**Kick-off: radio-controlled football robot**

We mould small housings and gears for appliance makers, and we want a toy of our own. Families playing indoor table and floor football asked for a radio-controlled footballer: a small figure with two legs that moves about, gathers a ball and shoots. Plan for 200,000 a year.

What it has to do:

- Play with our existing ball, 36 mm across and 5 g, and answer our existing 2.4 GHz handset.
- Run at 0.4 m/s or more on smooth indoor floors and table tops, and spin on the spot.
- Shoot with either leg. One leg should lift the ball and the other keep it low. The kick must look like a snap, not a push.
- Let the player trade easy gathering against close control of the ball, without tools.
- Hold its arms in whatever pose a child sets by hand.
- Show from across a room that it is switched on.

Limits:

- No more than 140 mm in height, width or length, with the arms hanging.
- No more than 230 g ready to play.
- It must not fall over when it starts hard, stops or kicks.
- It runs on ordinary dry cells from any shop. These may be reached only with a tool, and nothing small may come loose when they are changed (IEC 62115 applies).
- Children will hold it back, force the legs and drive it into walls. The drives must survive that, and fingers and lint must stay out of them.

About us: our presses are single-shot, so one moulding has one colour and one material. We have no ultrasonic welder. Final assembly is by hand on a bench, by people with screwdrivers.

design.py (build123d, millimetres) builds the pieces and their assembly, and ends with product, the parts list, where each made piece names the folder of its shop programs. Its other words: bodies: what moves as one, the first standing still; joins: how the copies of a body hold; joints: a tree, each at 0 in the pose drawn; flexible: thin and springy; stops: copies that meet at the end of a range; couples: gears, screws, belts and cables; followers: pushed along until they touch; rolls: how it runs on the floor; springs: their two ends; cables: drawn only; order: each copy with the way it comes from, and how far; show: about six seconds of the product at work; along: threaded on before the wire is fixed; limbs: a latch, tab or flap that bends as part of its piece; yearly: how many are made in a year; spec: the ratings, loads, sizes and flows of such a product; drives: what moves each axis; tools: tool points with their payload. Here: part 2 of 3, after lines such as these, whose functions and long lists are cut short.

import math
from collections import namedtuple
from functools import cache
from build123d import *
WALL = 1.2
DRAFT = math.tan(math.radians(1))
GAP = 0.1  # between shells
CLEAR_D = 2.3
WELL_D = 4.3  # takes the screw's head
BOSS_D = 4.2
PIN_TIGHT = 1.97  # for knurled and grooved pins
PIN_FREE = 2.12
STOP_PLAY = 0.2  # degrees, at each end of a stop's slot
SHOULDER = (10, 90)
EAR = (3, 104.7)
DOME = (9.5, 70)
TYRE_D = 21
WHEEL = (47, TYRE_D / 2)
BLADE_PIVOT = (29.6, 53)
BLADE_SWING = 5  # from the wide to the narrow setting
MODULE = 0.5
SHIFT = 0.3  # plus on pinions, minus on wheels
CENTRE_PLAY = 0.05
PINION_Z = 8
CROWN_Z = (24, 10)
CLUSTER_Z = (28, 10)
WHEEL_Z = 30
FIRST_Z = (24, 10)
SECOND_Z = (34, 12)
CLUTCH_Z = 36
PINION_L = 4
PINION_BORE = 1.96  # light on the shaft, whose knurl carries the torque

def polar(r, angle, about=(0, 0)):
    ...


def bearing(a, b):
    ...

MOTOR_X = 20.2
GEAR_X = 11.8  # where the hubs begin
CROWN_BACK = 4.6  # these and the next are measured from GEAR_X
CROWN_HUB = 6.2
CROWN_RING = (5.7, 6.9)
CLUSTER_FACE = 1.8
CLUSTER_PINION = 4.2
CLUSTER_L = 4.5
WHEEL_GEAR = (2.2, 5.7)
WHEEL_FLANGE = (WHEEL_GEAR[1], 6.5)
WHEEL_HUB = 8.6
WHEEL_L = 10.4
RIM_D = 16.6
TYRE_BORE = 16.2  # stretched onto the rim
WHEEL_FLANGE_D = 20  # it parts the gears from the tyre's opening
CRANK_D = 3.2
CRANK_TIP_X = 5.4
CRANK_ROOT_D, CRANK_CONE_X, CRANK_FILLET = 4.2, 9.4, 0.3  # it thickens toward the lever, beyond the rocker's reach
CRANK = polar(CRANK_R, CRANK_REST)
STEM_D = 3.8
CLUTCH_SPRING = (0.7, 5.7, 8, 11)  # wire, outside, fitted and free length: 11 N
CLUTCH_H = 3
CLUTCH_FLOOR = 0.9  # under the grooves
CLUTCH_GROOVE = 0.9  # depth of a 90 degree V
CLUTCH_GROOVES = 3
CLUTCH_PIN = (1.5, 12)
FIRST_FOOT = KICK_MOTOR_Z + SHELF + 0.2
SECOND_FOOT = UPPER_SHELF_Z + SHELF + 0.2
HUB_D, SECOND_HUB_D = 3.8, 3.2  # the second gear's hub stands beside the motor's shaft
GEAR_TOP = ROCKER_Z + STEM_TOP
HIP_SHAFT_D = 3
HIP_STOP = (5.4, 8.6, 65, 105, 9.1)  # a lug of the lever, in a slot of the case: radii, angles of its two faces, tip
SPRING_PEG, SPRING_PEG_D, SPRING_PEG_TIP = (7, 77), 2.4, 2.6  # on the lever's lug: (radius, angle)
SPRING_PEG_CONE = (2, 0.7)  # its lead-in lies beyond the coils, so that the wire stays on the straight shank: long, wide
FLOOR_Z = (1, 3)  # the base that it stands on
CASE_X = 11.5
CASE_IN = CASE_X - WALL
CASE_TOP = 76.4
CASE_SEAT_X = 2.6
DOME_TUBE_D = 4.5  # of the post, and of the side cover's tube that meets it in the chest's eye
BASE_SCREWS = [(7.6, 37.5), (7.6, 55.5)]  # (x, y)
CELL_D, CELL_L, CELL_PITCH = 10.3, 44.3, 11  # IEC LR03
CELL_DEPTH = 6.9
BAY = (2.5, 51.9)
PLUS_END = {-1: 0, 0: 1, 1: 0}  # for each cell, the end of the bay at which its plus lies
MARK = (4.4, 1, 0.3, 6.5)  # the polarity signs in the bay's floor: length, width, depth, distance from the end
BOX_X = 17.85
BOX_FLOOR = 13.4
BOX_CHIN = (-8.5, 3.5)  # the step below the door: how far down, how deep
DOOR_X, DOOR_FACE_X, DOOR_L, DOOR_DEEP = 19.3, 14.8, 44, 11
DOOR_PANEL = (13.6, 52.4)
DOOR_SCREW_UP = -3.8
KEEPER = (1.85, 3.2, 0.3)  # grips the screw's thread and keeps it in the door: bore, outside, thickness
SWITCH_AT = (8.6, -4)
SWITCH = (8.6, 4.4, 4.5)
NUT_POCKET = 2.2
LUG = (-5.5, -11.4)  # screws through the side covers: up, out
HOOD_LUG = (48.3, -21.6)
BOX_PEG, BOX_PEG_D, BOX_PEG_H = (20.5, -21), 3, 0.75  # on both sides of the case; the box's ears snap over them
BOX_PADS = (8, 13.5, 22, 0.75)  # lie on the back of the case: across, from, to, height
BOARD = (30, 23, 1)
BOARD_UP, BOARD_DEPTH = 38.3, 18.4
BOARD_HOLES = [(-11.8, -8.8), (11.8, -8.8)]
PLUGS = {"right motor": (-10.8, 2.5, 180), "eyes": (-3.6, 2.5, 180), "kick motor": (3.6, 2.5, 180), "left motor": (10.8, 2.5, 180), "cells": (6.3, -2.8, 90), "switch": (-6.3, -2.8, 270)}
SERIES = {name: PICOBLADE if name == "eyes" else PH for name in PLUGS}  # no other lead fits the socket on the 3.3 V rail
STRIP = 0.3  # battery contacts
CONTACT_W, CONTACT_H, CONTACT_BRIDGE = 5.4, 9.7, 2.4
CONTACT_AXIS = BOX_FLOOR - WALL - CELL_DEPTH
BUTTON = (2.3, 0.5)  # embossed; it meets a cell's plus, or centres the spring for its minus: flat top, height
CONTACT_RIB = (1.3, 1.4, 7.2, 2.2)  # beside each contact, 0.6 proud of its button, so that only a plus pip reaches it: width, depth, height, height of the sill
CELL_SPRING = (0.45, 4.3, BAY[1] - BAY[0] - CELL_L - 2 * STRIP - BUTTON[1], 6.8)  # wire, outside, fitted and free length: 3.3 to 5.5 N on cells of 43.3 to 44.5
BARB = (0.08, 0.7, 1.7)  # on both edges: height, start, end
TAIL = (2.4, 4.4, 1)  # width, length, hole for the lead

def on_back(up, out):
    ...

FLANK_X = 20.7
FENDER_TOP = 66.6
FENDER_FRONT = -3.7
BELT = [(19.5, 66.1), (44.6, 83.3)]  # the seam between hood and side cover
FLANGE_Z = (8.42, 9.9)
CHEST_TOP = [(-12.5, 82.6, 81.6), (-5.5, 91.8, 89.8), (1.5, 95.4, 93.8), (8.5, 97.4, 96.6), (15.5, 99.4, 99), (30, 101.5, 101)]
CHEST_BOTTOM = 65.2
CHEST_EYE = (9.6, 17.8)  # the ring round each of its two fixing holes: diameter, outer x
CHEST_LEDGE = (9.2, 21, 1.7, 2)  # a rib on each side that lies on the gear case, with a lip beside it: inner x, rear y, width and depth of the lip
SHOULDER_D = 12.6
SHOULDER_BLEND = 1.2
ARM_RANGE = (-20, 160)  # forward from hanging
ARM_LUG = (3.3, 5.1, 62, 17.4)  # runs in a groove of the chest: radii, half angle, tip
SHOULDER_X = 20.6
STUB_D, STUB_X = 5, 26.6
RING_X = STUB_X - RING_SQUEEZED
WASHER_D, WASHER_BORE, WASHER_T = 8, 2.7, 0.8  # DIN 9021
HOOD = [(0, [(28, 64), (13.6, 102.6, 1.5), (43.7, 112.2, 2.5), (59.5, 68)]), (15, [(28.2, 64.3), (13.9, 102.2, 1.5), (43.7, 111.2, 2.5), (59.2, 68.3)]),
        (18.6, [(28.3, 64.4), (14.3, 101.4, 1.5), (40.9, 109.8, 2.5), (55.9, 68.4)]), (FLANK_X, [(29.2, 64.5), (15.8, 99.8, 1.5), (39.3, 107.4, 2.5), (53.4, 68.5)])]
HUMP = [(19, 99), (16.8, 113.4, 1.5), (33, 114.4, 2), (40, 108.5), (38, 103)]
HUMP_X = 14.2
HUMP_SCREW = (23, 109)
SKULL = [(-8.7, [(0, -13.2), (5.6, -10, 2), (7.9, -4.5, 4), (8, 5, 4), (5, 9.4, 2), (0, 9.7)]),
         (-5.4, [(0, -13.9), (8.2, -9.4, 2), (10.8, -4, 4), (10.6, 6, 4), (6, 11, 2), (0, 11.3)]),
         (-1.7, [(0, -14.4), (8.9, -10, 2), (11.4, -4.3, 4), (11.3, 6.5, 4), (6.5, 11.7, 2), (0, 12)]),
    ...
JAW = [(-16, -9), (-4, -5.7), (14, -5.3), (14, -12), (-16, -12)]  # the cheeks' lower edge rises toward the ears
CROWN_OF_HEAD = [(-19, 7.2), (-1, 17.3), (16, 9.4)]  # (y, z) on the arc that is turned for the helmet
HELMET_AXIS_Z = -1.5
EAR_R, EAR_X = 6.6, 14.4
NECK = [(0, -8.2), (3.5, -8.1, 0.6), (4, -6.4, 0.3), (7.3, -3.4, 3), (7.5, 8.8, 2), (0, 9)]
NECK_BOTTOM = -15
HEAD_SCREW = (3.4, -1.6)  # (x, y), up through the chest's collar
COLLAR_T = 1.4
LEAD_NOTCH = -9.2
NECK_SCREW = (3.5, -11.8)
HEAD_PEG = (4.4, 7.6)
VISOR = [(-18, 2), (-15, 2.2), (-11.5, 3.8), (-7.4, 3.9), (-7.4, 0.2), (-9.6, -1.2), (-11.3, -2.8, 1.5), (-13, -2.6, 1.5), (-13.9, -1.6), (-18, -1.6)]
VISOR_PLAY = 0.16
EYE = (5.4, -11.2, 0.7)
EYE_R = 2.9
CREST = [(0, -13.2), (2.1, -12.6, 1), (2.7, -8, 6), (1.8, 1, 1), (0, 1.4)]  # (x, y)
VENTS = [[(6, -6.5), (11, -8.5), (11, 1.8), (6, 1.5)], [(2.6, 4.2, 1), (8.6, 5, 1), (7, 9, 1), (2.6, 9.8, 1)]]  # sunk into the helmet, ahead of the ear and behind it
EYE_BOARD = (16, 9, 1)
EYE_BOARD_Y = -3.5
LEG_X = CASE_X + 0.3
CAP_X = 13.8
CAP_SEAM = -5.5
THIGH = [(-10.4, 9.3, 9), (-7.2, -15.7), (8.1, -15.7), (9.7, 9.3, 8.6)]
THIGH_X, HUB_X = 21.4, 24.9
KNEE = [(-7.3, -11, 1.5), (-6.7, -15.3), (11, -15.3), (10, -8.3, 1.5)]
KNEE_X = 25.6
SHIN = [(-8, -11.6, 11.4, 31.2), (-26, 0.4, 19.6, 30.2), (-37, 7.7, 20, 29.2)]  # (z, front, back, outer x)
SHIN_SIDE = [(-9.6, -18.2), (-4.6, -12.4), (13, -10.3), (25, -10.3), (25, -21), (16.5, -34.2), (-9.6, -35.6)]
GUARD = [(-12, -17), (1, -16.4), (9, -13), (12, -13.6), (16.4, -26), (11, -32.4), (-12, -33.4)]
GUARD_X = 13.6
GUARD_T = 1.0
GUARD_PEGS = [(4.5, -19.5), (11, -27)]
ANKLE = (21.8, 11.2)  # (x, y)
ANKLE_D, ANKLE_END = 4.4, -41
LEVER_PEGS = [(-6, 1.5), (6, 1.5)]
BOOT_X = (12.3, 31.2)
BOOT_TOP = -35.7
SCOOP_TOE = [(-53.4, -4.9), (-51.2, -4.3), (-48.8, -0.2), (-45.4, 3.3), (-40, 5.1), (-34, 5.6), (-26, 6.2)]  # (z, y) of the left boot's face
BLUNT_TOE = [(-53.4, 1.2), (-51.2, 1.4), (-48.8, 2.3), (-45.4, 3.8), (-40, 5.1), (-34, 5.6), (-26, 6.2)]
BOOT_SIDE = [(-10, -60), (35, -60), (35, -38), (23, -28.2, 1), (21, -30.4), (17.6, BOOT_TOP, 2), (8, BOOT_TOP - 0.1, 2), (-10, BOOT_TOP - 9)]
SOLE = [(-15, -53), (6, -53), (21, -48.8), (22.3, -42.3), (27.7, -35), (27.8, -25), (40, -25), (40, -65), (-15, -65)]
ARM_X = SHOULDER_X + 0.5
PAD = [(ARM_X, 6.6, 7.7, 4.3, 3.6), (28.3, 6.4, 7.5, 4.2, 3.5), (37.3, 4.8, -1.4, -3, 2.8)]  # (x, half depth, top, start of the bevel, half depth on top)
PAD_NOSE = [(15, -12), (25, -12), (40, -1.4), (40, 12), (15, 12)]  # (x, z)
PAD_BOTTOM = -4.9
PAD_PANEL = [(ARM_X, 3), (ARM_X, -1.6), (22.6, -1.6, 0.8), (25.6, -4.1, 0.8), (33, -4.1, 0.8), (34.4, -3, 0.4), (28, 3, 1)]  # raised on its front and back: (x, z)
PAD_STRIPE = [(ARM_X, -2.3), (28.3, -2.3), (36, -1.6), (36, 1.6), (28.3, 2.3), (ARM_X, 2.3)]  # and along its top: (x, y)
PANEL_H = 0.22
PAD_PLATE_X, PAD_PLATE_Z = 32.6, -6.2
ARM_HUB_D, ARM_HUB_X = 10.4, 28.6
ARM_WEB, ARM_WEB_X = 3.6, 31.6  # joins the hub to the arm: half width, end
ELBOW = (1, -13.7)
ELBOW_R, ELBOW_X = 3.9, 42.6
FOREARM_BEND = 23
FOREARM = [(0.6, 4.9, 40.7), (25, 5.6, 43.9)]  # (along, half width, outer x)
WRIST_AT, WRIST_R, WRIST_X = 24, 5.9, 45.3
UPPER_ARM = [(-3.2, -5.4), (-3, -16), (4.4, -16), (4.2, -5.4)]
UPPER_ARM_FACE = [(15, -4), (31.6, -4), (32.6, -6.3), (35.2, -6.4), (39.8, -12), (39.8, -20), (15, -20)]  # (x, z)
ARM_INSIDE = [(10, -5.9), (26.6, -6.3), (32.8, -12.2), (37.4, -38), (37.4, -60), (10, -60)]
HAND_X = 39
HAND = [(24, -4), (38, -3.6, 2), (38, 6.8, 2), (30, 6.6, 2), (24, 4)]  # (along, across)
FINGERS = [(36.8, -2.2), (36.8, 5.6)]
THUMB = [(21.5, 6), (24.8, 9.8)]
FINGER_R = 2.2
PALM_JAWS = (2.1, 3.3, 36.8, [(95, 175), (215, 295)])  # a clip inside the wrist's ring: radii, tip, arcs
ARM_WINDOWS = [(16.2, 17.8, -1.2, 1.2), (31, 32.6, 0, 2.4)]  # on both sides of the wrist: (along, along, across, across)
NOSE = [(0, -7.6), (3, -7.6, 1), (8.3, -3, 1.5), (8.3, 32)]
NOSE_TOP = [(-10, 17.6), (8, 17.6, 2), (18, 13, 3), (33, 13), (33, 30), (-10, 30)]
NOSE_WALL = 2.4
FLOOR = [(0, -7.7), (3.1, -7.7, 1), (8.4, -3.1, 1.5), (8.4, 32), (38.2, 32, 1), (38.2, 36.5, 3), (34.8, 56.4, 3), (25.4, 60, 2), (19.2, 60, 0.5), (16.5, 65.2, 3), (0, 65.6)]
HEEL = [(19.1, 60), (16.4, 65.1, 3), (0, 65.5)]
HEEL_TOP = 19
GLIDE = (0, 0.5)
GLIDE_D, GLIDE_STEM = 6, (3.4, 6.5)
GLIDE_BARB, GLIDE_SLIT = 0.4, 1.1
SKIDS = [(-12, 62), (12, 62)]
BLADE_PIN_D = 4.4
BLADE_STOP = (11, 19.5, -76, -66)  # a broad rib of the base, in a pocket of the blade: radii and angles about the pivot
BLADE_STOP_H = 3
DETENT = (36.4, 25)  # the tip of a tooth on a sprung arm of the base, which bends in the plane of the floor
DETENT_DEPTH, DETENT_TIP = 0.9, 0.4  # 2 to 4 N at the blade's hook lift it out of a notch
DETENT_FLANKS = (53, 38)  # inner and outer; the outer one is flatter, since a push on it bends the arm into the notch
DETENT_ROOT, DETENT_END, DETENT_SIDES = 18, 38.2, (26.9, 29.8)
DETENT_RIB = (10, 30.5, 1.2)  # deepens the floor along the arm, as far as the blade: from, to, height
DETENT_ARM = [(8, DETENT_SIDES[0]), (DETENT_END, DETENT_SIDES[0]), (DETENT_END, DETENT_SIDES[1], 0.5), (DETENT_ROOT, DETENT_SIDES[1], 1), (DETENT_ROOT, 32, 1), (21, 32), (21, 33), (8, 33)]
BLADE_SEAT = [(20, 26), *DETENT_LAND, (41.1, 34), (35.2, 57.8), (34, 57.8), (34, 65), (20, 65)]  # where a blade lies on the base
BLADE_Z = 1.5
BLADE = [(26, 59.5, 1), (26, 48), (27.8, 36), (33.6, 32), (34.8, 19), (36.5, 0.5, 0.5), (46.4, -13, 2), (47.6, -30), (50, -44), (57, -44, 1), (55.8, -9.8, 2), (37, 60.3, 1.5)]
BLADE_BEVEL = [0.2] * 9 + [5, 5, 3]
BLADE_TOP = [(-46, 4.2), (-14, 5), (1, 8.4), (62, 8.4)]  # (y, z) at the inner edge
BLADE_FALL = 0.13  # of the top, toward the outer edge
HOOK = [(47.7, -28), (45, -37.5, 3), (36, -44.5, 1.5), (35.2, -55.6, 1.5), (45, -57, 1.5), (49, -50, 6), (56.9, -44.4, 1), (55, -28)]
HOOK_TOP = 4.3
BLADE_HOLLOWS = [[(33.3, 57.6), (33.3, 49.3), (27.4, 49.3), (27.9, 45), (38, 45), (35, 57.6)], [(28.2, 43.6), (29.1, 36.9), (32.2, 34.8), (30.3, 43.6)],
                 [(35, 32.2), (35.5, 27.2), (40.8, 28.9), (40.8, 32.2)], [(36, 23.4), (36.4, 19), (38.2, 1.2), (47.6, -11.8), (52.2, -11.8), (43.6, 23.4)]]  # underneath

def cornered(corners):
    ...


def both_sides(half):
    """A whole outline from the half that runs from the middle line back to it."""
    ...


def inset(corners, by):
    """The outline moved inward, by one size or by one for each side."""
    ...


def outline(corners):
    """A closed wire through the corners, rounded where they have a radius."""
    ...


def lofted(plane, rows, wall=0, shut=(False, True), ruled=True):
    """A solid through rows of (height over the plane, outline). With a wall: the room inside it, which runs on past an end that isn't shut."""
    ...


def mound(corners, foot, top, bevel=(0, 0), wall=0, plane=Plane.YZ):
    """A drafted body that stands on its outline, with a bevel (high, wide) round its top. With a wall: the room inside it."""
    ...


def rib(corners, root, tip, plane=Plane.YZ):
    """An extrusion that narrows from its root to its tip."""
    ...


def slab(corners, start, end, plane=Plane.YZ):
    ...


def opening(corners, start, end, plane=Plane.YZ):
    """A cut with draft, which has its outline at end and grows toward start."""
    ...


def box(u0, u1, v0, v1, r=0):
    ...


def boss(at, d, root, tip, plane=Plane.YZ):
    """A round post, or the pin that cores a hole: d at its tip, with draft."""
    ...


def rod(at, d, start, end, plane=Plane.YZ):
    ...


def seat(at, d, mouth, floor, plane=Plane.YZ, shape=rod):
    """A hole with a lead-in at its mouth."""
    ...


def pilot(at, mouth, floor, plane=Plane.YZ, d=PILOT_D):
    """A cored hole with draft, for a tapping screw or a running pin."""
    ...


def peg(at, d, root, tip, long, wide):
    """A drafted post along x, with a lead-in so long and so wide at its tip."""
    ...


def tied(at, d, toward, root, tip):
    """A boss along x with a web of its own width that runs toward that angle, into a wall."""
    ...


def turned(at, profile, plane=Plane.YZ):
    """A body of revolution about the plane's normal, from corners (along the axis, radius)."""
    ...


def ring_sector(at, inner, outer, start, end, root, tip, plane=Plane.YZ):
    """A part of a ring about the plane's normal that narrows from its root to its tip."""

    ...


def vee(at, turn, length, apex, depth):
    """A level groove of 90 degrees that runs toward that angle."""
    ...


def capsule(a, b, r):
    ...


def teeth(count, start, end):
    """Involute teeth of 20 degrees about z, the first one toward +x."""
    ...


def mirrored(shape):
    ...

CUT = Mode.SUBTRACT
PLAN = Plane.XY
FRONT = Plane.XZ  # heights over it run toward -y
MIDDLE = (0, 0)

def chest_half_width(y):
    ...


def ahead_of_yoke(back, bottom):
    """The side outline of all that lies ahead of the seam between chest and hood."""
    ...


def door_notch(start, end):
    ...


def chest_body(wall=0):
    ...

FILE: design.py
def neck_slot():
    """The room for the neck, run out toward the back."""
    front = [(x, y + EAR[0], *r) for x, y, *r in NECK[:4]]
    return slab(inset(both_sides([*front, (front[-1][0] + 0.5, 32)]), -GAP), 80, 110, PLAN) & opening(box(-12, 12, EAR[1] + NECK_BOTTOM, 108), -33, 6, FRONT)


def chest_cuts():
    return [slab(ahead_of_yoke(-GAP, 40)[:2] + [(50, 106), (50, 40)], -30, 30),
            slab([(-20, CHEST_BOTTOM), (FENDER_FRONT - GAP, CHEST_BOTTOM + 0.2), (FENDER_FRONT - GAP, FENDER_TOP + 0.3), (40, FENDER_TOP + 0.7), (40, 40), (-20, 40)], -30, 30)]


def make_chest():
    floor, (x, y) = EAR[1] + NECK_BOTTOM - COLLAR_T, HEAD_SCREW
    with BuildPart() as chest:
        add(chest_body())
        add(chest_body(WALL), mode=CUT)
        add(rib(box(-9.2, 9.2, floor - 0.1, 105), 11, -9, FRONT) & chest_body(WALL / 2))  # the collar that carries the neck
        add([neck_slot(), slab([(x - 1.1, EAR[0] + y - 1.2, 1), (x + 1.1, EAR[0] + y - 1.2, 1), (x + 1.3, 12), (x - 1.3, 12)], floor - 1, floor + 2, PLAN)], mode=CUT)
        wall_x = chest_half_width(SHOULDER[0]) - WALL
        with BuildPart(mode=Mode.PRIVATE) as shoulder:
            add(turned(SHOULDER, [(wall_x - 5, 0), (wall_x - 5, SHOULDER_D / 2 + 0.15), (SHOULDER_X, SHOULDER_D / 2, 0.5), (SHOULDER_X, 0)]))
            r, side_x = SHOULDER_D / 2, wall_x + WALL
            blend = [(wall_x, 0), (wall_x, r + SHOULDER_BLEND), (side_x - 0.3, r + SHOULDER_BLEND), (side_x + 0.5, r + 0.35, 1.6), (side_x + 2 * SHOULDER_BLEND, r - 0.05), (side_x + 2 * SHOULDER_BLEND, 0)]
            add(turned(SHOULDER, blend) & opening([*((y, edge - 3.6) for y, _, edge in CHEST_TOP[1:]), (30, 70), (-5.5, 70)], 10, 20))
            add(chest_body(WALL / 2), mode=CUT)
            inner, outer, half, tip = ARM_LUG
            ends = 270 - ARM_RANGE[1] - half - 0.3, 270 - ARM_RANGE[0] + half + 0.3
            add(ring_sector(SHOULDER, inner - 0.2, outer + 0.2, *ends, SHOULDER_X + 0.1, tip - 0.4), mode=CUT)  # the groove whose ends stop the arm
            add(boss(SHOULDER, STUB_D - 0.2, wall_x + 1, STUB_X))
        add([shoulder.part, shoulder.part.mirror(Plane.YZ)])
        for cut in chest_cuts():
            add(cut, mode=CUT)
        eye = boss(DOME, CHEST_EYE[0], CASE_X, CHEST_EYE[1]).cut(chest_body(WALL + 0.02))
        (inner, rear, wide, deep), low, high = CHEST_LEDGE, CASE_TOP - 0.05, CASE_TOP + 1.5
        lip = [(CASE_X, low), (CASE_X, low - deep), (CASE_X + wide, low - deep), (CASE_X + wide, low)]
        ledge = rib([(inner, low), *lip, (20, low), (20, high), (inner, high)], 11, -rear, FRONT) & chest_body(WALL / 2)
        bore = [pilot(SHOULDER, STUB_X, wall_x + 1.6), rod(DOME, DOME_TUBE_D + 0.15, CASE_X, CHEST_EYE[1] + 1), seat(DOME, DOME_TUBE_D + 0.13, CHEST_EYE[1], CHEST_EYE[1] - 1)]
        add([eye, ledge, eye.mirror(Plane.YZ), ledge.mirror(Plane.YZ)])
        add([*bore, *(b.mirror(Plane.YZ) for b in bore)], mode=CUT)
    return chest.part


def hood_bodies(wall=0):
    return [lofted(Plane.YZ, HOOD, wall), mound(HUMP, 0, HUMP_X, (2, [0.5, 1.6, 1.6, 0.1, 0.1]), wall)]


def hood_inside():
    return Solid.fuse(*hood_bodies(WALL / 2))


def hood_cuts():
    """Where the chest and head, the side cover and the door open the hood."""
    a, b = BELT
    along = bearing(a, b)
    under = [polar(-9, along, a), polar(25, along, b), (70, 55), (12, 55)]
    panel = [on_back(30, -2.2), on_back(DOOR_PANEL[1] + 0.2, -2.2), on_back(DOOR_PANEL[1] + 0.2, 5), on_back(30, 5)]
    front = [(8, 105), (17.8, 105), (17.8, 99.2), (19.1, 99.2), (31, 66), (8, 66)]
    return [opening(under, -2, FLANK_X + 1), door_notch(-2, FLANK_X + 1), rib(panel, -2, DOOR_PANEL[0] + 0.15), rib(front, -2, 11.7)]


@cache
def hood_half():
    lug = on_back(*HOOD_LUG)
    with BuildPart() as hood:
        add(hood_bodies())
        add(rod(lug, WELL_D + 2.2, FLANK_X - 0.5, FLANK_X + 1.7))
        add(hood_bodies(WALL), mode=CUT)
        for cut in hood_cuts():
            add(cut, mode=CUT)
        add(rib(box(17.5, 19.1, 99, 107), FLANK_X, 0) & hood_inside())  # behind the head
        add([boss(lug, WELL_D, FLANK_X + 2, FLANK_X), rod(lug, CLEAR_D, 15, FLANK_X + 1)], mode=CUT)
        add(tied(HUMP_SCREW, WELL_D + 2, 90, HUMP_X + 3, HUMP_X - 6.5) & hood_inside())
    return hood.part


def make_right_hood():
    with BuildPart() as hood:
        add(hood_half())
        add(tied(HUMP_SCREW, WELL_D + 1.8, 90, HUMP_X - 6, 0) & hood_inside())
        add([boss(HUMP_SCREW, WELL_D, HUMP_X + 1, CASE_SEAT_X), rod(HUMP_SCREW, CLEAR_D, -1, CASE_SEAT_X + 1), seat(HUMP_SCREW, 3.5, 0, 1.2)], mode=CUT)
    return mirrored(hood.part)


def make_left_hood():
    with BuildPart() as hood:
        add(hood_half())
        add([boss(HUMP_SCREW, BOSS_D, HUMP_X - 6, 0), rod(HUMP_SCREW, 3.4, 0.5, -1)])
        add([boss(HUMP_SCREW, WELL_D, HUMP_X + 1, HUMP_X - 5.3), pilot(HUMP_SCREW, -1, 7)], mode=CUT)
    return hood.part


# ---- Battery box, door and contacts, drawn in the frame of the back


def back_section(wall, low, high, floor):
    """The door's bevelled section, less a wall, between two heights."""
    face = [(-DOOR_X - 0.2, floor), (DOOR_X + 0.2, floor), (DOOR_X, -4.5, 2), (DOOR_FACE_X, 0, 2), (-DOOR_FACE_X, 0, 2), (-DOOR_X, -4.5, 2)]
    return slab(inset(face, [0] + [wall] * 5), -low, -high, FRONT)


def contact_places():
    """(is a link, across, up, turn): the cells lie in series from the plus terminal at the bottom to the minus terminal at the top."""
    return [(False, -CELL_PITCH, BAY[0], 0), (True, -CELL_PITCH / 2, BAY[1], 180), (True, CELL_PITCH / 2, BAY[0], 0), (False, CELL_PITCH, BAY[1], 180)]


def tail_slots():
    """In the bay's floor, for the terminals' tails"""
    half, floor = TAIL[0] / 2 + 0.3, -BOX_FLOOR + WALL
    return [slab(box(across - half, across + half, *sorted((up, up + (-1.1 if turn else 1.1)))), floor - 2, floor, PLAN) for link, across, up, turn in contact_places() if not link]


def box_tray(wall=0):
    low, high = BAY[0] - WALL + wall, BAY[1] + WALL - wall
    return opening(box(-BOX_X + wall + 0.1, BOX_X - wall - 0.1, low, high), 0, -BOX_FLOOR + wall, PLAN) if wall else rib(box(-BOX_X, BOX_X, low - 0.22, high + 0.22), -BOX_FLOOR, 0, PLAN)


def box_chin(wall=0):
    return mound(box(-BOX_X, BOX_X, BOX_CHIN[0], BAY[0] - 0.1), -BOX_FLOOR, -BOX_CHIN[1], wall=wall, plane=PLAN)


def lug_holes(side):
    return [pilot(LUG, side * BOX_X, side * 13.2), pilot(HOOD_LUG, side * (FLANK_X - WALL), side * 15), rod(BOX_PEG, BOX_PEG_D + 0.1, side * CASE_X, side * (CASE_X + 2))]


def make_battery_box():
    floor, face = -BOX_FLOOR + WALL, -BOX_CHIN[1] - WALL
    with BuildPart() as bay:
        add(box_tray() & back_section(WALL + 0.3, -20, 60, -20))
        add(box_chin() & back_section(WALL + 0.2, -20, 60, -20))
        add([box_tray(WALL), box_chin(WALL), slab(box(-6.4, 6.4, BAY[1] - 1, BAY[1] + 2), -2.2, 0, PLAN)], mode=CUT)
        add(slab(box(-BOX_X, BOX_X, BAY[0] + 0.5, BAY[1] - 0.5), -5, 0, PLAN), mode=CUT)
        for up in (BAY[0] + 10, BAY[1] - 11):  # saddles for the cells
            saddle = slab(box(-BOX_X + 0.8, BOX_X - 0.8, up, up + 1.3), floor - 0.2, floor + 2.4, PLAN)
            add(saddle.cut(*(rod((k * CELL_PITCH, -CELL_DEPTH), CELL_D + 0.3, 0, -60, FRONT) for k in (-1, 0, 1))))
        (wide, deep, high, sill), half, (long, stroke, cut, away) = CONTACT_RIB, CONTACT_W / 2 + BARB[0] - 0.03, MARK
        for cell, plus in PLUS_END.items():  # at both ends of each cell: two ribs and a sill that hold the contact, and the sign of its pole
            for end, way in enumerate((1, -1)):
                x, span = cell * CELL_PITCH, lambda a, b: sorted((BAY[end] + way * a, BAY[end] + way * b))
                add(rib(box(x - half - wide, x + half + wide, *span(-0.5, deep + 0.05)), floor - 0.2, floor + high, PLAN))
                add([slab(box(x - half, x + half, *span(0, STRIP + 0.08)), floor, floor + sill, PLAN), opening(box(x - half, x + half, *span(0, 2)), floor + high + 0.1, floor + sill, PLAN)], mode=CUT)
                for u, v in ((long, stroke), (stroke, long))[:1 + (end == plus)]:
                    add(slab(box(x - u / 2, x + u / 2, *span(away - v / 2, away + v / 2)), floor - cut, floor + 0.1, PLAN), mode=CUT)
        add(tail_slots(), mode=CUT)
        # Pockets that grip the door's nut and the switch
        add(slab(box(-3.4, SWITCH_AT[0], BOX_CHIN[0] + 0.7, DOOR_SCREW_UP + 3.1), face + 0.2, face - NUT_POCKET, PLAN))
        add([slab([polar(2.28, 60 * k, (0, DOOR_SCREW_UP)) for k in range(6)], face, face - 3, PLAN), rod((0, DOOR_SCREW_UP), CLEAR_D, face - 1, 0, PLAN)], mode=CUT)
        (x, up), (long, wide, _) = SWITCH_AT, SWITCH
        add(slab(box(x - long / 2 - 1.1, BOX_X - 0.6, BOX_CHIN[0] + 0.7, up + wide / 2 + 1.1), face + 0.2, face - 2.9, PLAN))
        add([slab(inset(box(x - long / 2, x + long / 2, up - wide / 2, up + wide / 2), 0.02), face, face - 5, PLAN), slab(box(x - 2.5, x + 2.5, up - 1.25, up + 1.25), face - 1, 0, PLAN)], mode=CUT)
        # Ears and pads that seat it on the gear case, lugs for the screws of the side covers and the hood, posts for the board
        for side in (1, -1):
            (up, out), (across, low, high, pad) = BOX_PEG, BOX_PADS
            ear = [(-BOX_FLOOR + 0.2, 0.05, 1.45, 3.2), (out - 2.4, 0.15, 1.35, 3.1), (out - 4, 0.8, 1.33, 3)]  # (out, inside, outside, half width): its tip is a ramp
            add(lofted(PLAN, [(z, box(*sorted((side * (CASE_X + a), side * (CASE_X + b))), up - half, up + half)) for z, a, b, half in ear]))
            add(slab(box(side * across - 0.5, side * across + 0.5, low, high), -BOX_FLOOR + 0.2, -BOX_FLOOR - pad, PLAN))
            add(rib(box(*sorted((side * 13.3, side * (BOX_X - 0.5))), LUG[0] - 2.3, LUG[0] + 2.2), face + 0.2, -BOX_FLOOR - 0.3, PLAN))
            add(rib(box(*sorted((side * 15.15, side * (FLANK_X - WALL))), HOOD_LUG[0] - 2.3, HOOD_LUG[0] + 2.3), -BOX_FLOOR + 0.2, HOOD_LUG[1] - 2.3, PLAN))
            add(lug_holes(side), mode=CUT)
        for across, up in BOARD_HOLES:
            add(boss((across, BOARD_UP + up), BOSS_D, floor - 0.5, -BOARD_DEPTH, PLAN))
            add(pilot((across, BOARD_UP + up), -BOARD_DEPTH, -BOX_FLOOR + 1.5, PLAN), mode=CUT)
    return bay.part


def door_cuts():
    """Where the door passes over the box's step, and where it meets the hood."""
    return [opening(box(-DOOR_X + WALL, DOOR_X - WALL, -1, 2), -20, -BOX_CHIN[1] + 0.2, PLAN),
            slab([(DOOR_L - 4.7, -DOOR_DEEP - 0.2), (DOOR_L, -0.9), (DOOR_L + 20, -0.9), (DOOR_L + 20, -DOOR_DEEP - 0.2)], -25, 25)]


def make_battery_door():
    half, top = DOOR_PANEL
    with BuildPart() as door:
        add(back_section(0, -1, DOOR_L, -DOOR_DEEP) & rib(box(-25, 25, -0.1, 60), -DOOR_DEEP - 1, 1, PLAN))
        add(back_section(WALL, WALL - 0.1, DOOR_L + 1, -DOOR_DEEP - 1), mode=CUT)
        add(door_cuts(), mode=CUT)
        add(mound(box(-half, half, DOOR_L - 1, top, 1.5), -0.9, 1, (0.6, 0.6), plane=PLAN))
        add(slab(box(-6, 6, top - 1, top + 1.6), -2, -0.85, PLAN))  # hooks under the hood
        add(mound([(-5.2, 1), (-3.2, DOOR_SCREW_UP - 3.3, 2.2), (3.2, DOOR_SCREW_UP - 3.3, 2.2), (5.2, 1)], -BOX_CHIN[1], 0.1, (0.5, 0.5), plane=PLAN))
        add([boss((0, DOOR_SCREW_UP), WELL_D + 0.1, 1, -1.9, PLAN), rod((0, DOOR_SCREW_UP), CLEAR_D, 0, -5, PLAN)], mode=CUT)
        add(rod((0, DOOR_SCREW_UP), KEEPER[1] + 0.15, -5, -BOX_CHIN[1] + KEEPER[2] + 0.05, PLAN), mode=CUT)
        for side in (1, -1):  # pips for the fingers
            add([slab(box(*sorted((side * 16.6, side * 18.6)), up, up + 1.6), -4.6, -1.5, PLAN).cut(back_section(WALL / 2, 0, 50, -20)) for up in (7, 37)])
    return door.part


def contact_outline(legs, tail):
    """One leg for each cell, barbed on both edges so that it slides down between its ribs and digs in when pulled back. A bridge joins two legs over the ribs."""
    half, (high, start, end), (wide, long, _) = CONTACT_W / 2, BARB, TAIL
    edge = [(half, 0, 0.3), (half, start), (half + high, end), (half, end + 0.2)]
    foot = [(wide / 2, -long, 0.4), (wide / 2, 0, 0.2)] * tail
    corners = []
    for x in legs:
        tops = [(half, CONTACT_H, 0.4) if x == outer else (half, CONTACT_H - CONTACT_BRIDGE, 0.2) for outer in (legs[0], legs[-1])]
        corners += [(x - u, *rest) for u, *rest in reversed([*foot, *edge, tops[0]])] + [(x + u, *rest) for u, *rest in [*foot, *edge, tops[1]]]
    return corners


def contact(legs, tail):
    """A plate that stands on z = 0 with its back on y = 0, with a button toward +y on each cell's axis."""
    top, high = BUTTON
    button = lambda x, face: turned((x, CONTACT_AXIS), [(-face, 0), (-face, top / 2 + high), (-face - high, top / 2), (-face - high, 0)], FRONT)
    with BuildPart() as strip:
        with BuildSketch(FRONT):
            add(Face(outline(contact_outline(legs, tail))))
            if tail:
                with Locations((0, TAIL[0] / 2 - TAIL[1])):
                    Circle(TAIL[2] / 2, mode=CUT)
        extrude(amount=-STRIP)
        add([button(x, STRIP) for x in legs])
        add([button(x, 0) for x in legs], mode=CUT)
    return strip.part


def make_cell_terminal():
    return contact([0], True)


def make_cell_link():
    return contact([-CELL_PITCH / 2, CELL_PITCH / 2], False)


def coil(wire, outside, fitted, free):
    with BuildPart() as spring:
        with BuildSketch():
            Circle(outside / 2)
            Circle(outside / 2 - wire, mode=CUT)
        extrude(amount=fitted)
    return spring.part


def make_cell_spring():
    return coil(*CELL_SPRING)


def socket_pin(name, number):
    """Where pin 1 or 2 of a socket passes through the main board. Pin 1 takes the red lead."""
    *at, turn = PLUGS[name]
    return polar((number - 1.5) * SERIES[name].pitch, turn, at)


def make_main_board():
    with BuildPart() as board:
        with BuildSketch():
            RectangleRounded(*BOARD[:2], 1)
            with Locations(*BOARD_HOLES):
                Circle(1.1, mode=CUT)
            for name, series in SERIES.items():
                with Locations(socket_pin(name, 1), socket_pin(name, 2)):
                    Circle(series.hole / 2, mode=CUT)
        extrude(amount=BOARD[2])
    return board.part


def make_eye_board():
    with BuildPart() as board:
        with BuildSketch():
            RectangleRounded(*EYE_BOARD[:2], 1)
        extrude(amount=EYE_BOARD[2])
    return board.part

# ---- Head


@cache
def skull(wall=0):
    """Face and helmet: faceted below the brow, domed above it."""
    first, top, last = (Vector(y, z - HELMET_AXIS_Z) for y, z in CROWN_OF_HEAD)
    arc = Edge.make_three_point_arc(first, top, last)
    first, top, last = (p + (arc.arc_center - p).normalized() * wall for p in (first, top, last))
    edges = [Edge.make_three_point_arc(first, top, last), *Wire.make_polygon([last, (last.X, 25), (first.X, 25), first], close=False).edges()]
    section = Plane((0, 0, HELMET_AXIS_Z), x_dir=(0, 1, 0), z_dir=(1, 0, 0))
    about = Axis(section.origin, (0, 1, 0))
    sky = Solid.revolve(Face(section * Wire(edges)).rotate(about, -80), 160, about)
    return lofted(PLAN, [(z, both_sides(half)) for z, half in SKULL], wall, (True, False)).cut(sky, opening(inset(JAW, 0.15 - wall), 15, -15)).solid()


def head_bodies(wall=0):
    ear = turned(MIDDLE, inset([(5, 0), (5, EAR_R + 0.15), (EAR_X, EAR_R, 1.5), (EAR_X, 0)], [0, wall, wall, 0]))
    return [skull(wall), slab(inset(both_sides(NECK), wall), -20, SKULL[1][0] + 2, PLAN) & rib(box(-12, 12, NECK_BOTTOM + wall, 5), -1, 9), ear]


def crest_plan(play):
    return slab(inset(both_sides(CREST), -play), 9, 22, PLAN)


@cache
def head_half():
    wide, tall, thick = EYE_BOARD
    with BuildPart() as head:
        add(head_bodies())
        for room in head_bodies(WALL):
            add(room, mode=CUT)
        add(rod((0, LEAD_NOTCH), 2.6, -7, -10, FRONT), mode=CUT)  # for the eyes' leads
        inside = skull(WALL / 2).fuse(head_bodies(WALL / 2)[2])
        for low, high in ((-7, EYE[2] - tall / 2 + 0.8), (EYE[2] + tall / 2 - 0.8, EYE[2] + tall / 2 + 1.2)):  # rails for the eye board
            add(rib(box(EYE_BOARD_Y - thick - 1.2, EYE_BOARD_Y + 1.2, low, high), EAR_X, 0) & inside)
        add(opening(box(EYE_BOARD_Y - thick - 0.06, EYE_BOARD_Y + 0.06, EYE[2] - tall / 2 - GAP, EYE[2] + tall / 2 + GAP), -1, wide / 2 + GAP), mode=CUT)
        add([opening(VISOR, -1, 13), crest_plan(0.05)], mode=CUT)
        for vent, above in zip(VENTS, (14.3, 12)):
            add(slab(vent, 9, 22, PLAN).cut(skull(0.25)).cut(rib(box(-20, 20, 0, above), 0, 20)), mode=CUT)
        add([rib(box(11, 13.6, z, z + 1), 0, 6.5) for z in (4.2, 6.4)])  # ribs on the nape
        add(skull(WALL) & slab(box(10, 15, 3, 9), -1, 8), mode=CUT)
        split(bisect_by=Plane.YZ)
    return head.part


def make_left_head():
    with BuildPart() as head:
        add(head_half())
        add([tied(NECK_SCREW, BOSS_D, 270, 7, 0) & head_bodies(WALL / 2)[1], boss(HEAD_PEG, BOSS_D, 13, 0) & skull(WALL / 2)])
        x, y = HEAD_SCREW
        add(rib(box(y - 2.1, NECK_SCREW[0] - 0.2, NECK_BOTTOM + 0.5, NECK_BOTTOM + 6.2), 7, x - 2.1) & head_bodies(WALL / 2)[1])
        add([pilot(NECK_SCREW, 0, 6), pilot(HEAD_PEG, 0, 6, d=2.06), pilot(HEAD_SCREW, NECK_BOTTOM, NECK_BOTTOM + 5.2, PLAN)], mode=CUT)
    return head.part


def make_right_head():
    with BuildPart() as head:
        add(head_half())
        add([tied(NECK_SCREW, WELL_D + 2, 270, 7, 0) & head_bodies(WALL / 2)[1], boss(HEAD_PEG, 3.4, 13, 0) & skull(WALL / 2), boss(HEAD_PEG, 2, 0.5, -3)])
        add([boss(NECK_SCREW, WELL_D, 9, CASE_SEAT_X), rod(NECK_SCREW, CLEAR_D, -1, CASE_SEAT_X + 1)], mode=CUT)
    return mirrored(head.part)


def make_visor():
    window = slab(inset(VISOR, VISOR_PLAY), -13, 13)
    x, y, z = EYE
    with BuildPart() as visor:
        add(skull(0.4) & window)
        add(skull(WALL + 0.08) & rib(box(-12, 12, 1.5, 5.2), 20, -VISOR[3][0] + VISOR_PLAY, FRONT))  # the flange behind the brow
        for side in (1, -1):  # each eye is a lens in a shallow socket
            add(boss((side * x, z), 2 * EYE_R + 1.2, 18, 8, FRONT).cut(skull(0.8)), mode=CUT)
            add(capsule((side * x, y, z), (side * x, y + 4, z), EYE_R) & window)
        add(skull(2.3), mode=CUT)
    return visor.part


def make_crest():
    with BuildPart() as crest:
        add(skull(-0.2) & crest_plan(0))
        add(skull(WALL + 0.03) & crest_plan(0.9) & slab(box(-11, 10, 9, 22), -9, 9))  # flange
        add(skull(2.3), mode=CUT)
    return crest.part


# ---- Legs


@cache
def shin(wall=0):
    rows = [(z, [(5, front - 0.3), (x, front + 0.7, 4.6), (x, back - 3.2, 2.6), (x - 2.4, back - 0.4, 2.6), (5, back)]) for z, front, back, x in SHIN]
    return lofted(PLAN, rows[::-1], wall, (False, False)) & mound(SHIN_SIDE, LEG_X - 2, 40, wall=min(wall, WALL))


def hub_dome(wall=0):
    return turned(MIDDLE, inset([(THIGH_X - 3, 0), (THIGH_X - 3, 8.95), (THIGH_X + 1.9, 8.9, 3), (HUB_X - 0.2, 5.2, 4), (HUB_X, 0)], [0, wall, wall, wall, 0]))


def leg_bodies(wall=0):
    return [mound(THIGH, LEG_X, THIGH_X + 1, (1, 1), wall), hub_dome(wall), mound(KNEE, LEG_X - 0.5, KNEE_X, (0.8, 0.8), wall), shin(wall and wall + GUARD_T)]


def guard_zone(play=0):
    return opening(inset(GUARD, 0.1 - play), 35, GUARD_X - play)


def leg_cuts():
    return [slab(box(-20, 30, -45, 15), 0, LEG_X), slab(box(-15, 15, CAP_SEAM, 15), 0, CAP_X)]


@cache
def make_left_leg():
    x, y = ANKLE
    with BuildPart() as leg:
        add(leg_bodies())
        add(guard_zone(GAP).cut(shin(GUARD_T + 0.03)) & shin(-0.5), mode=CUT)
        add([rib(box(y - 3.4, y + 4.6, BOOT_TOP + 0.05, -33), x, end) for end in (LEG_X + 0.6, x + 5)])  # the ankle
        add([rod(ANKLE, ANKLE_D, -33.6, ANKLE_END, PLAN), slab(box(y, y + 4.4, ANKLE_END + 2, -33.6), x - 0.8, x + 0.8)])  # the boot's tenon and key
        for room in leg_bodies(WALL):
            add(room, mode=CUT)
        for cut in leg_cuts():
            add(cut, mode=CUT)
        add(boss(MIDDLE, 5.6, HUB_X - 0.7, CAP_X + 3))
        add([tied(at, BOSS_D, bearing(MIDDLE, at), HUB_X, CAP_X) & Solid.fuse(*leg_bodies(WALL / 2)[:2]) for at in LEVER_PEGS])
        add([pilot(MIDDLE, CAP_X + 3, HUB_X + 0.1, d=HIP_SHAFT_D + 0.1), *(seat(at, 2.2, CAP_X, CAP_X + 3.3) for at in LEVER_PEGS)], mode=CUT)
        add([*(rod(at, 2.2, 26, 33) for at in GUARD_PEGS), pilot(ANKLE, ANKLE_END, ANKLE_END + 5.4, PLAN)], mode=CUT)
    return leg.part


def make_right_leg():
    return mirrored(make_left_leg())


@cache
def make_left_guard():
    with BuildPart() as guard:
        add(shin() & guard_zone())
        add(shin(GUARD_T), mode=CUT)
        add([rod(at, 2, 27.2, 32) & shin(GUARD_T / 2) for at in GUARD_PEGS])
    return guard.part


def make_right_guard():
    return mirrored(make_left_guard())


@cache
def make_left_lever():
    """The inner cap of the hip: pegged to the leg, it carries the pin that the rocker pushes, the lug that ends the swing, and the peg for the return spring."""
    with BuildPart() as lever:
        add(slab(THIGH, LEG_X, CAP_X - 0.02) & slab(box(-15, 15, CAP_SEAM + GAP, 15), 0, 20))
        add(slab(box(-6.5, 6.9, -8.8, 0, 2), LEG_X, CAP_X - 0.02))
        add([boss(MIDDLE, 5.2, CAP_X - 0.5, CAP_X + 2.8), *(rod(at, 2.1, CAP_X - 0.5, CAP_X + 3) for at in LEVER_PEGS)])
        add(rod(CRANK, CRANK_D, LEG_X + 0.5, CRANK_TIP_X))
        chamfer(lever.edges().group_by(Axis.X)[0] + lever.edges().group_by(Axis.X)[-1], 0.3)
        root = CRANK_ROOT_D / 2
        add(turned(CRANK, [(CRANK_CONE_X, 0), (CRANK_CONE_X, CRANK_D / 2), (LEG_X, root, CRANK_FILLET), (LEG_X, root + 0.4), (LEG_X + 0.5, root + 0.4), (LEG_X + 0.5, 0)]))
        *sector, tip = HIP_STOP
        add([ring_sector(MIDDLE, *sector, LEG_X + 0.1, tip), peg(polar(*SPRING_PEG), SPRING_PEG_D, tip + 0.1, SPRING_PEG_TIP, *SPRING_PEG_CONE)])
        add(seat(MIDDLE, HIP_SHAFT_D + 0.12, LEG_X, CAP_X + 4), mode=CUT)
    return lever.part


def make_right_lever():
    return mirrored(make_left_lever())


def boot_body(toe, wall=0):
    inner, outer = BOOT_X
    lean = lambda z: DRAFT * (z - toe[0][0])
    rows = [(z, [(inner + lean(z), y + 1, 1.6), ((inner + outer) / 2, y - 0.2, 26), (outer - lean(z), y + 1, 1.6), (outer - lean(z), 32), (inner + lean(z), 32)]) for z, y in toe]
    return lofted(PLAN, rows, wall, (False, False), ruled=False) & slab(inset(BOOT_SIDE, wall), 5, 40)


def boot(toe):
    x, y = ANKLE
    with BuildPart() as shoe:
        add(boot_body(toe))
        add(boot_body(toe, WALL), mode=CUT)
        add(slab(SOLE, 5, 40), mode=CUT)
        add([boss(ANKLE, ANKLE_D + 2.5, BOOT_TOP - 0.8, ANKLE_END - WALL, PLAN), rib(box(x - 2, x + 2, y - 2, y + 5.7), BOOT_TOP - 0.8, ANKLE_END + 0.8, PLAN)])
        add([boss(ANKLE, ANKLE_D + 0.2, -30, ANKLE_END, PLAN), opening(box(x - 0.9, x + 0.9, y, y + 4.55), -30, ANKLE_END + 1.9, PLAN), rod(ANKLE, CLEAR_D, -30, -50, PLAN)], mode=CUT)
    return shoe.part


def make_left_boot():
    return boot(SCOOP_TOE)  # lifts the ball


def make_right_boot():
    return mirrored(boot(BLUNT_TOE))  # drives it along the floor


# ---- Arms


def on_forearm(along, across):
    return polar(across, 180 - FOREARM_BEND, polar(along, 270 - FOREARM_BEND, ELBOW))


def arm_bodies(wall=0):
    wrist = on_forearm(WRIST_AT, 0)
    length = Plane((0, *ELBOW), x_dir=(1, 0, 0), z_dir=(0, *polar(1, 270 - FOREARM_BEND)))
    rows = [(along, [(x - 12, -half - 0.2), (x - 1.8, -half, 1), (x, -half + 1.9, 1), (x, half - 1.9, 1), (x - 1.8, half, 1), (x - 12, half + 0.2)]) for along, half, x in FOREARM]
    upper = mound(UPPER_ARM, ARM_INSIDE[1][0] - 0.2, 45, wall=wall) & slab(inset(UPPER_ARM_FACE, wall), -10, 10, FRONT)
    round_end = lambda at, r, x, edge: turned(at, inset([(28, 0), (28, r + 0.25), (x, r, edge), (x, 0)], [-bool(wall), wall, wall, 0]))
    return [upper, lofted(length, rows, wall, (True, True)), round_end(ELBOW, ELBOW_R, ELBOW_X, 0.8), round_end(wrist, WRIST_R, WRIST_X - 1.6, 2), round_end(wrist, ELBOW_R, WRIST_X, 0.8)]


def hand(wall=0):
    back = mound([(*on_forearm(along, across), r) for along, across, r in cornered(HAND)], HAND_X, WRIST_X - 1.9, (2.4, 1.5), wall)
    wrist, tips = on_forearm(WRIST_AT + 5, 0)[1], on_forearm(HAND[1][0], HAND[1][1])[1]
    return back & slab(inset([(30, -20), (WRIST_X, -20), (WRIST_X - 1.6, wrist), (HAND_X + 2, tips - 1), (30, tips - 1)], wall), -30, 30, FRONT)


def palm():
    return rib([on_forearm(*at) for at in ((WRIST_AT + 6.2, -2.2), (34.4, -2.2), (34.4, 5), (WRIST_AT + 6.2, 5))], 30, HAND_X + 1.4)


def arm_windows():
    return [opening([on_forearm(*corner[:2]) for corner in box(*window)], WRIST_X, HAND_X + 0.9) for window in ARM_WINDOWS]


def arm_inside():
    return slab(ARM_INSIDE, -30, 30, FRONT)


@cache
def make_left_arm():
    wrist = on_forearm(WRIST_AT, 0)
    with BuildPart() as arm:
        add(arm_bodies())
        add(hand())
        add([capsule(*((HAND_X, *on_forearm(*end)) for end in ends), FINGER_R) for ends in (FINGERS, THUMB)])
        add(rib(box(-PAD[0][1], PAD[0][1], PAD_PLATE_Z - 0.25, PAD_BOTTOM - GAP), ARM_X, PAD_PLATE_X))  # the plate under the pad
        for room in arm_bodies(WALL):
            add(room, mode=CUT)
        for at, r, x in ((ELBOW, ELBOW_R, ELBOW_X - 0.9), (wrist, WRIST_R - 0.4, WRIST_X - 2.4)):  # rings inside elbow and palm
            add(boss(at, 2 * r - 0.3, x, 31).cut(boss(at, 2 * r - 2.4, 30, x + 1)))
        add([arm_inside(), palm()], mode=CUT)
        add([rib([on_forearm(WRIST_AT + a, t + b) for a, b in ((2, -0.8), (7, -0.8), (7, 0.8), (2, 0.8))], 30, HAND_X + 0.8) for t in (-1.4, 2.8)], mode=CUT)  # the palm's clip
        *radii, tip, arcs = PALM_JAWS
        add([ring_sector(wrist, *radii, *arc, WRIST_X - 0.9, tip) for arc in arcs])
        add(arm_windows(), mode=CUT)
        # The hub on the chest's stub, and the lug that ends the swing
        inner, outer, half, tip = ARM_LUG
        add([boss(MIDDLE, ARM_HUB_D, SHOULDER_X + 0.02, ARM_HUB_X), rib(box(-ARM_WEB, ARM_WEB, PAD_BOTTOM - 0.5, -3.3), ARM_X, ARM_WEB_X)])
        add(ring_sector(MIDDLE, inner, outer, 270 - half, 270 + half, SHOULDER_X + 0.1, tip))
        add([pilot(MIDDLE, SHOULDER_X + 0.02, RING_X + 0.1, d=STUB_D + 0.04), boss(MIDDLE, WASHER_D + 0.45, ARM_WEB_X + 1, RING_X)], mode=CUT)
    return arm.part


def make_right_arm():
    return mirrored(make_left_arm())


def pad_body(wall=0):
    rows = [(x, [(-half, -9), (half, -9), (half, knee, 1.4), (flat, top, 1.4), (-flat, top, 1.4), (-half, knee, 1.4)]) for x, half, top, knee, flat in PAD]
    return lofted(Plane.YZ, rows, wall) & slab(inset(PAD_NOSE, wall), -10, 10, FRONT)


def pad_underside():
    return opening(box(-10, 10, -12, PAD_BOTTOM - 0.15), 15, 40)


@cache
def make_left_pad():
    with BuildPart() as pad:
        add(pad_body())
        add([pad_body(-PANEL_H) & panel for panel in (slab(PAD_PANEL, -10, 10, FRONT), slab(PAD_STRIPE, -1, 10, PLAN))])
        add(pad_body(WALL), mode=CUT)
        add(slab(box(-9, 9, -9, 9), ARM_HUB_X - 3, 40) & pad_body(WALL / 2))  # socket for the arm's hub
        add([boss(MIDDLE, ARM_HUB_D + 0.08, ARM_X, ARM_HUB_X + 0.05), boss(MIDDLE, WASHER_D, 20, 40) & pad_body(WALL), opening(box(-ARM_WEB, ARM_WEB, -8, -1), 20, ARM_WEB_X + 0.1)], mode=CUT)
        add(pad_underside(), mode=CUT)
    return pad.part


def make_right_pad():
    return mirrored(make_left_pad())


# ---- Base and blades


def detent_tooth(end=DETENT_END):
    """Its outer flank runs out at that x."""
    (x, y), tall = DETENT, 2
    inner, outer = (math.tan(math.radians(flank)) for flank in DETENT_FLANKS)
    first, last = x - DETENT_TIP / 2, x + DETENT_TIP / 2
    start = first - tall / inner
    return [(first, y), (last, y), (end, y + (end - last) * outer), (end, y + tall + 0.5), (start, y + tall + 0.5), (start, y + tall)]


def make_base():
    low, high = FLOOR_Z
    heel = both_sides([(0, 50), (HEEL[0][0] + 5.2, 50), *HEEL[1:]])[1:]
    with BuildPart() as base:
        add(slab(both_sides(FLOOR), low, high, PLAN))
        nose = both_sides(NOSE)[1:]
        add(mound(nose, high - 0.1, NOSE_TOP[0][1], (0.6, 0.6), plane=PLAN).cut(rib(inset(nose, [NOSE_WALL, 1.7, -2, 1.7, NOSE_WALL, NOSE_WALL][:len(nose)]), 25, high - 1, PLAN)).cut(slab(NOSE_TOP, -12, 12)))
        wall = lofted(PLAN, [(high - 0.1, heel), (HEEL_TOP, inset(heel, 0.5))]).cut(rib(inset(heel, 2), 25, 0, PLAN))
        add(wall & rib(box(-30, 30, HEEL[0][1], 70), 0, 30, PLAN))
        add(boss(GLIDE, GLIDE_STEM[0] + 2.4, high - 0.1, low + GLIDE_STEM[1], PLAN))
        add(pilot(GLIDE, low, low + GLIDE_STEM[1], PLAN, GLIDE_STEM[0] + 0.1), mode=CUT)
        add([Solid.make_sphere(2, Plane((*at, 2.4))) & slab(box(-30, 30, 50, 70), 0, low + 0.2, PLAN) for at in SKIDS])
        for side in (1, -1):
            flip = lambda at: (side * at[0], at[1])
            # The slot follows the tyre and, beside it, the smaller flange
            add(slab(box(*sorted((side * (GEAR_X + WHEEL_FLANGE[1]), side * (GEAR_X + WHEEL_L + 0.5))), WHEEL[0] - 7.9, WHEEL[0] + 7.9, 1), 0, high, PLAN), mode=CUT)
            add(slab(box(*sorted((side * (GEAR_X + WHEEL_FLANGE[0] - 0.4), side * (GEAR_X + WHEEL_FLANGE[1] + 0.5))), WHEEL[0] - 7.1, WHEEL[0] + 7.1), 0, high, PLAN), mode=CUT)
            add(slab(box(*sorted((side * (GEAR_X + WHEEL_GEAR[0] - 0.5), side * (GEAR_X + WHEEL_FLANGE[1]))), WHEEL[0] - 3.6, WHEEL[0] + 3.6), low + WALL, high, PLAN), mode=CUT)
            mount = [boss(BLADE_PIVOT, BLADE_PIN_D, high - 0.1, FLANGE_Z[0] - 0.3, PLAN), ring_sector(BLADE_PIVOT, *BLADE_STOP, high - 0.1, high + BLADE_STOP_H, PLAN),
                     slab(DETENT_ARM, low, high, PLAN), slab(detent_tooth(), low, high, PLAN), rib(box(*DETENT_RIB[:2], *DETENT_SIDES), high, high + DETENT_RIB[2], PLAN)]
            add([body if side > 0 else body.mirror(Plane.YZ) for body in mount])
            add(boss(flip(BLADE_PIVOT), 1.8, 0, 6, PLAN), mode=CUT)
            for at in map(flip, BASE_SCREWS):  # sunk screws
                add(rod(at, WELL_D + 1.9, high - 0.1, high + 1.95, PLAN) & slab(box(-CASE_IN + GAP, CASE_IN - GAP, 0, 70), 0, 9, PLAN))
                add([boss(at, WELL_D - 0.2, 0, high + 0.8, PLAN), rod(at, CLEAR_D, 0, 9, PLAN)], mode=CUT)
    return base.part


def blade_body(wall=0):
    """The long arm of a blade: bevelled outside, and falling toward its tip."""
    rows = [(BLADE_Z, inset(BLADE, 0)), (BLADE_Z + 1.4, inset(BLADE, 0.03)), (9, inset(BLADE, BLADE_BEVEL))]
    roof = [(-y, [(20, -3), (62, -3), (62, z - 25 * BLADE_FALL * (z > 6)), (37, z + 0.02), (20, z)]) for y, z in BLADE_TOP]
    return (lofted(PLAN, rows) & lofted(FRONT, roof[::-1])).moved(Pos(-wall / 2, 0, -wall))


@cache
def make_left_blade():
    near, far, first, last = BLADE_STOP
    high, pivot = FLOOR_Z[1], Axis((*BLADE_PIVOT, 0), (0, 0, 1))
    with BuildPart() as blade:
        add(blade_body())
        add(mound(HOOK, BLADE_Z, HOOK_TOP, (1.1, 1.6), plane=PLAN))
        add([rib(hollow, 0, 9, PLAN) & blade_body(1.5) for hollow in BLADE_HOLLOWS], mode=CUT)
        add([slab(BLADE_SEAT, 0, high + 0.03, PLAN), pilot(BLADE_PIVOT, high + 0.03, 10, PLAN, BLADE_PIN_D + 0.05)], mode=CUT)
        # The two settings: each has a wall of the pocket for the base's rib, and a notch for its tooth
        add(ring_sector(BLADE_PIVOT, near - 0.3, far + 0.3, first - STOP_PLAY, last + BLADE_SWING + STOP_PLAY, high - 0.1, high + BLADE_STOP_H + 0.3, PLAN), mode=CUT)
        add([slab(inset(detent_tooth(DETENT_END + 0.4), -0.02), 0, high + 0.03, PLAN).rotate(pivot, turn) for turn in (0, BLADE_SWING)], mode=CUT)
    return blade.part


def make_right_blade():
    return mirrored(make_left_blade())


def make_glide():
    """A slippery button whose slit stem snaps over the boss in the nose."""
    r, low = GLIDE_STEM[0] / 2, FLOOR_Z[0]
    catch = low + GLIDE_STEM[1] + GAP
    with BuildPart() as glide:
        with BuildSketch(Plane.XZ):
            with BuildLine():
                rim = ThreePointArc((0, 0), (GLIDE_D / 4, 0.1), (GLIDE_D / 2, 0.4))
                Polyline(rim @ 1, (GLIDE_D / 2, low), (r, low), (r, catch), (r + GLIDE_BARB, catch), (r + GLIDE_BARB, catch + 0.2), (r - 0.2, catch + 1.4), (0, catch + 1.4), (0, 0))
            make_face()
        revolve(axis=Axis.Z)
        add([slab(box(-3, 3, *sorted((side * 1.1, side * 3))), low + 0.5, catch + 2, PLAN) for side in (1, -1)], mode=CUT)
        add(slab(box(-GLIDE_SLIT / 2, GLIDE_SLIT / 2, low + 0.5, catch + 3, 0.5), -3, 3, FRONT), mode=CUT)
    return glide.part


# ---- Gears, about z


def make_pinion():
    with BuildPart() as pinion:
        add(teeth(PINION_Z, 0, PINION_L))
        add(rod(MIDDLE, PINION_BORE, -1, PINION_L + 1, PLAN), mode=CUT)
    return pinion.part


def make_crown_gear():
    pitch_z = MOTOR_X - GEAR_X - MODULE * (PINION_Z / 2 + SHIFT) - CENTRE_PLAY
    root, tip = pitch_z - 0.65, pitch_z + 0.4
    rows = [(CROWN_RING[0], [(-0.42, root - 0.1), (0.42, root - 0.1), (0.19, tip), (-0.19, tip)]), (CROWN_RING[1] - 0.05, [(-0.66, root - 0.1), (0.66, root - 0.1), (0.08, tip - 0.1), (-0.08, tip - 0.1)])]
    with BuildPart() as crown:
        add([teeth(CROWN_Z[1], 0, CROWN_BACK), rod(MIDDLE, 2 * CROWN_RING[1] + 0.1, CROWN_BACK, root, PLAN), rod(MIDDLE, 4, CROWN_BACK, CROWN_HUB, PLAN)])
        with PolarLocations(0, CROWN_Z[0]):
            add(lofted(Plane.YZ, rows))
        add(seat(MIDDLE, PIN_FREE, 0, CROWN_HUB + 1, PLAN), mode=CUT)
    return crown.part


def cluster(counts, wheel, pinion_end, length, bore, grip, neck=0, hub=HUB_D):
    """A wheel and a pinion on one hub, whose bore widens beyond the length grip."""
    with BuildPart() as gear:
        add([teeth(counts[0], *wheel), teeth(counts[1], wheel[1] + neck, pinion_end)])
        if neck:
            add(boss(MIDDLE, 6.4, wheel[1], wheel[1] + neck, PLAN))
        add([boss(MIDDLE, hub, root, tip, PLAN) for root, tip in ((wheel[0], 0), (pinion_end, length)) if root != tip])
        add([rod(MIDDLE, bore, -1, length, PLAN), pilot(MIDDLE, length, grip, PLAN, PIN_FREE + 0.02)], mode=CUT)
    return gear.part


def make_strut_gear():
    return cluster(CLUSTER_Z, (0.2, CLUSTER_FACE), CLUSTER_PINION, CLUSTER_L, PIN_FREE, 4)


def make_first_kick_gear():
    return cluster(FIRST_Z, (1.6, 3.6), 9.7, GEAR_TOP - FIRST_FOOT, PIN_TIGHT, 9.5, neck=3.2)


def make_second_kick_gear():
    return cluster(SECOND_Z, (1, 2.6), GEAR_TOP - SECOND_FOOT, GEAR_TOP - SECOND_FOOT, PIN_TIGHT, 5, hub=SECOND_HUB_D)


def make_wheel():
    rim, (low, high) = RIM_D / 2, WHEEL_FLANGE
    with BuildPart() as wheel:
        add(teeth(WHEEL_Z, *WHEEL_GEAR))
        add(turned(MIDDLE, [(0, 0), (0, 2), (WHEEL_GEAR[0] + 0.5, 2.03), (low, 2.03), (low, WHEEL_FLANGE_D / 2), (high, WHEEL_FLANGE_D / 2), (high, rim + 0.02), (WHEEL_L - 0.4, rim - 0.02), (WHEEL_L, rim - 0.3), (WHEEL_L, 0)], PLAN))
        add(turned(MIDDLE, [(WHEEL_GEAR[0] + 1.3, 2.1), (WHEEL_GEAR[0] + 1.3, 5.4), (high + 0.3, 5.45), (high + 0.3, rim - 1.2), (WHEEL_L + 1, rim - 1.1), (WHEEL_L + 1, 0), (WHEEL_HUB, 0), (WHEEL_HUB, 2)], PLAN), mode=CUT)
        add(seat(MIDDLE, PIN_FREE, 0, WHEEL_L, PLAN), mode=CUT)
    return wheel.part


def make_tyre():
    with BuildPart() as tyre:
        with BuildSketch(Plane.XZ) as section:
            with Locations((TYRE_BORE / 2, 0)):
                Rectangle((TYRE_D - TYRE_BORE) / 2, WHEEL_L - WHEEL_FLANGE[1], align=Align.MIN)
            fillet(section.vertices().group_by(Axis.X)[-1], 0.8)
        revolve(axis=Axis.Z)
    return tyre.part


def make_clutch_gear():
    """Free on the rocker's stem, and pressed up against its cross pin. Above 80 N mm, as when the leg hits its stop at speed, the pin climbs out of its groove, which saves the teeth."""
    land, across_pin = CLUTCH_FLOOR + CLUTCH_GROOVE, CLUTCH_PIN[1] + 0.4
    with BuildPart() as gear:
        add(teeth(CLUTCH_Z, 0, CLUTCH_H))
        add(rod(MIDDLE, across_pin, land, CLUTCH_H, PLAN), mode=CUT)
        for k in range(CLUTCH_GROOVES):
            add(vee(MIDDLE, 90 + 180 * k / CLUTCH_GROOVES, across_pin + 1, CLUTCH_FLOOR, CLUTCH_GROOVE + 0.1) & rod(MIDDLE, across_pin, 0, CLUTCH_H, PLAN), mode=CUT)
        add(rod(MIDDLE, STEM_D + 0.2, -1, CLUTCH_H, PLAN), mode=CUT)
    return gear.part


def make_clutch_spring():
    return coil(*CLUTCH_SPRING)
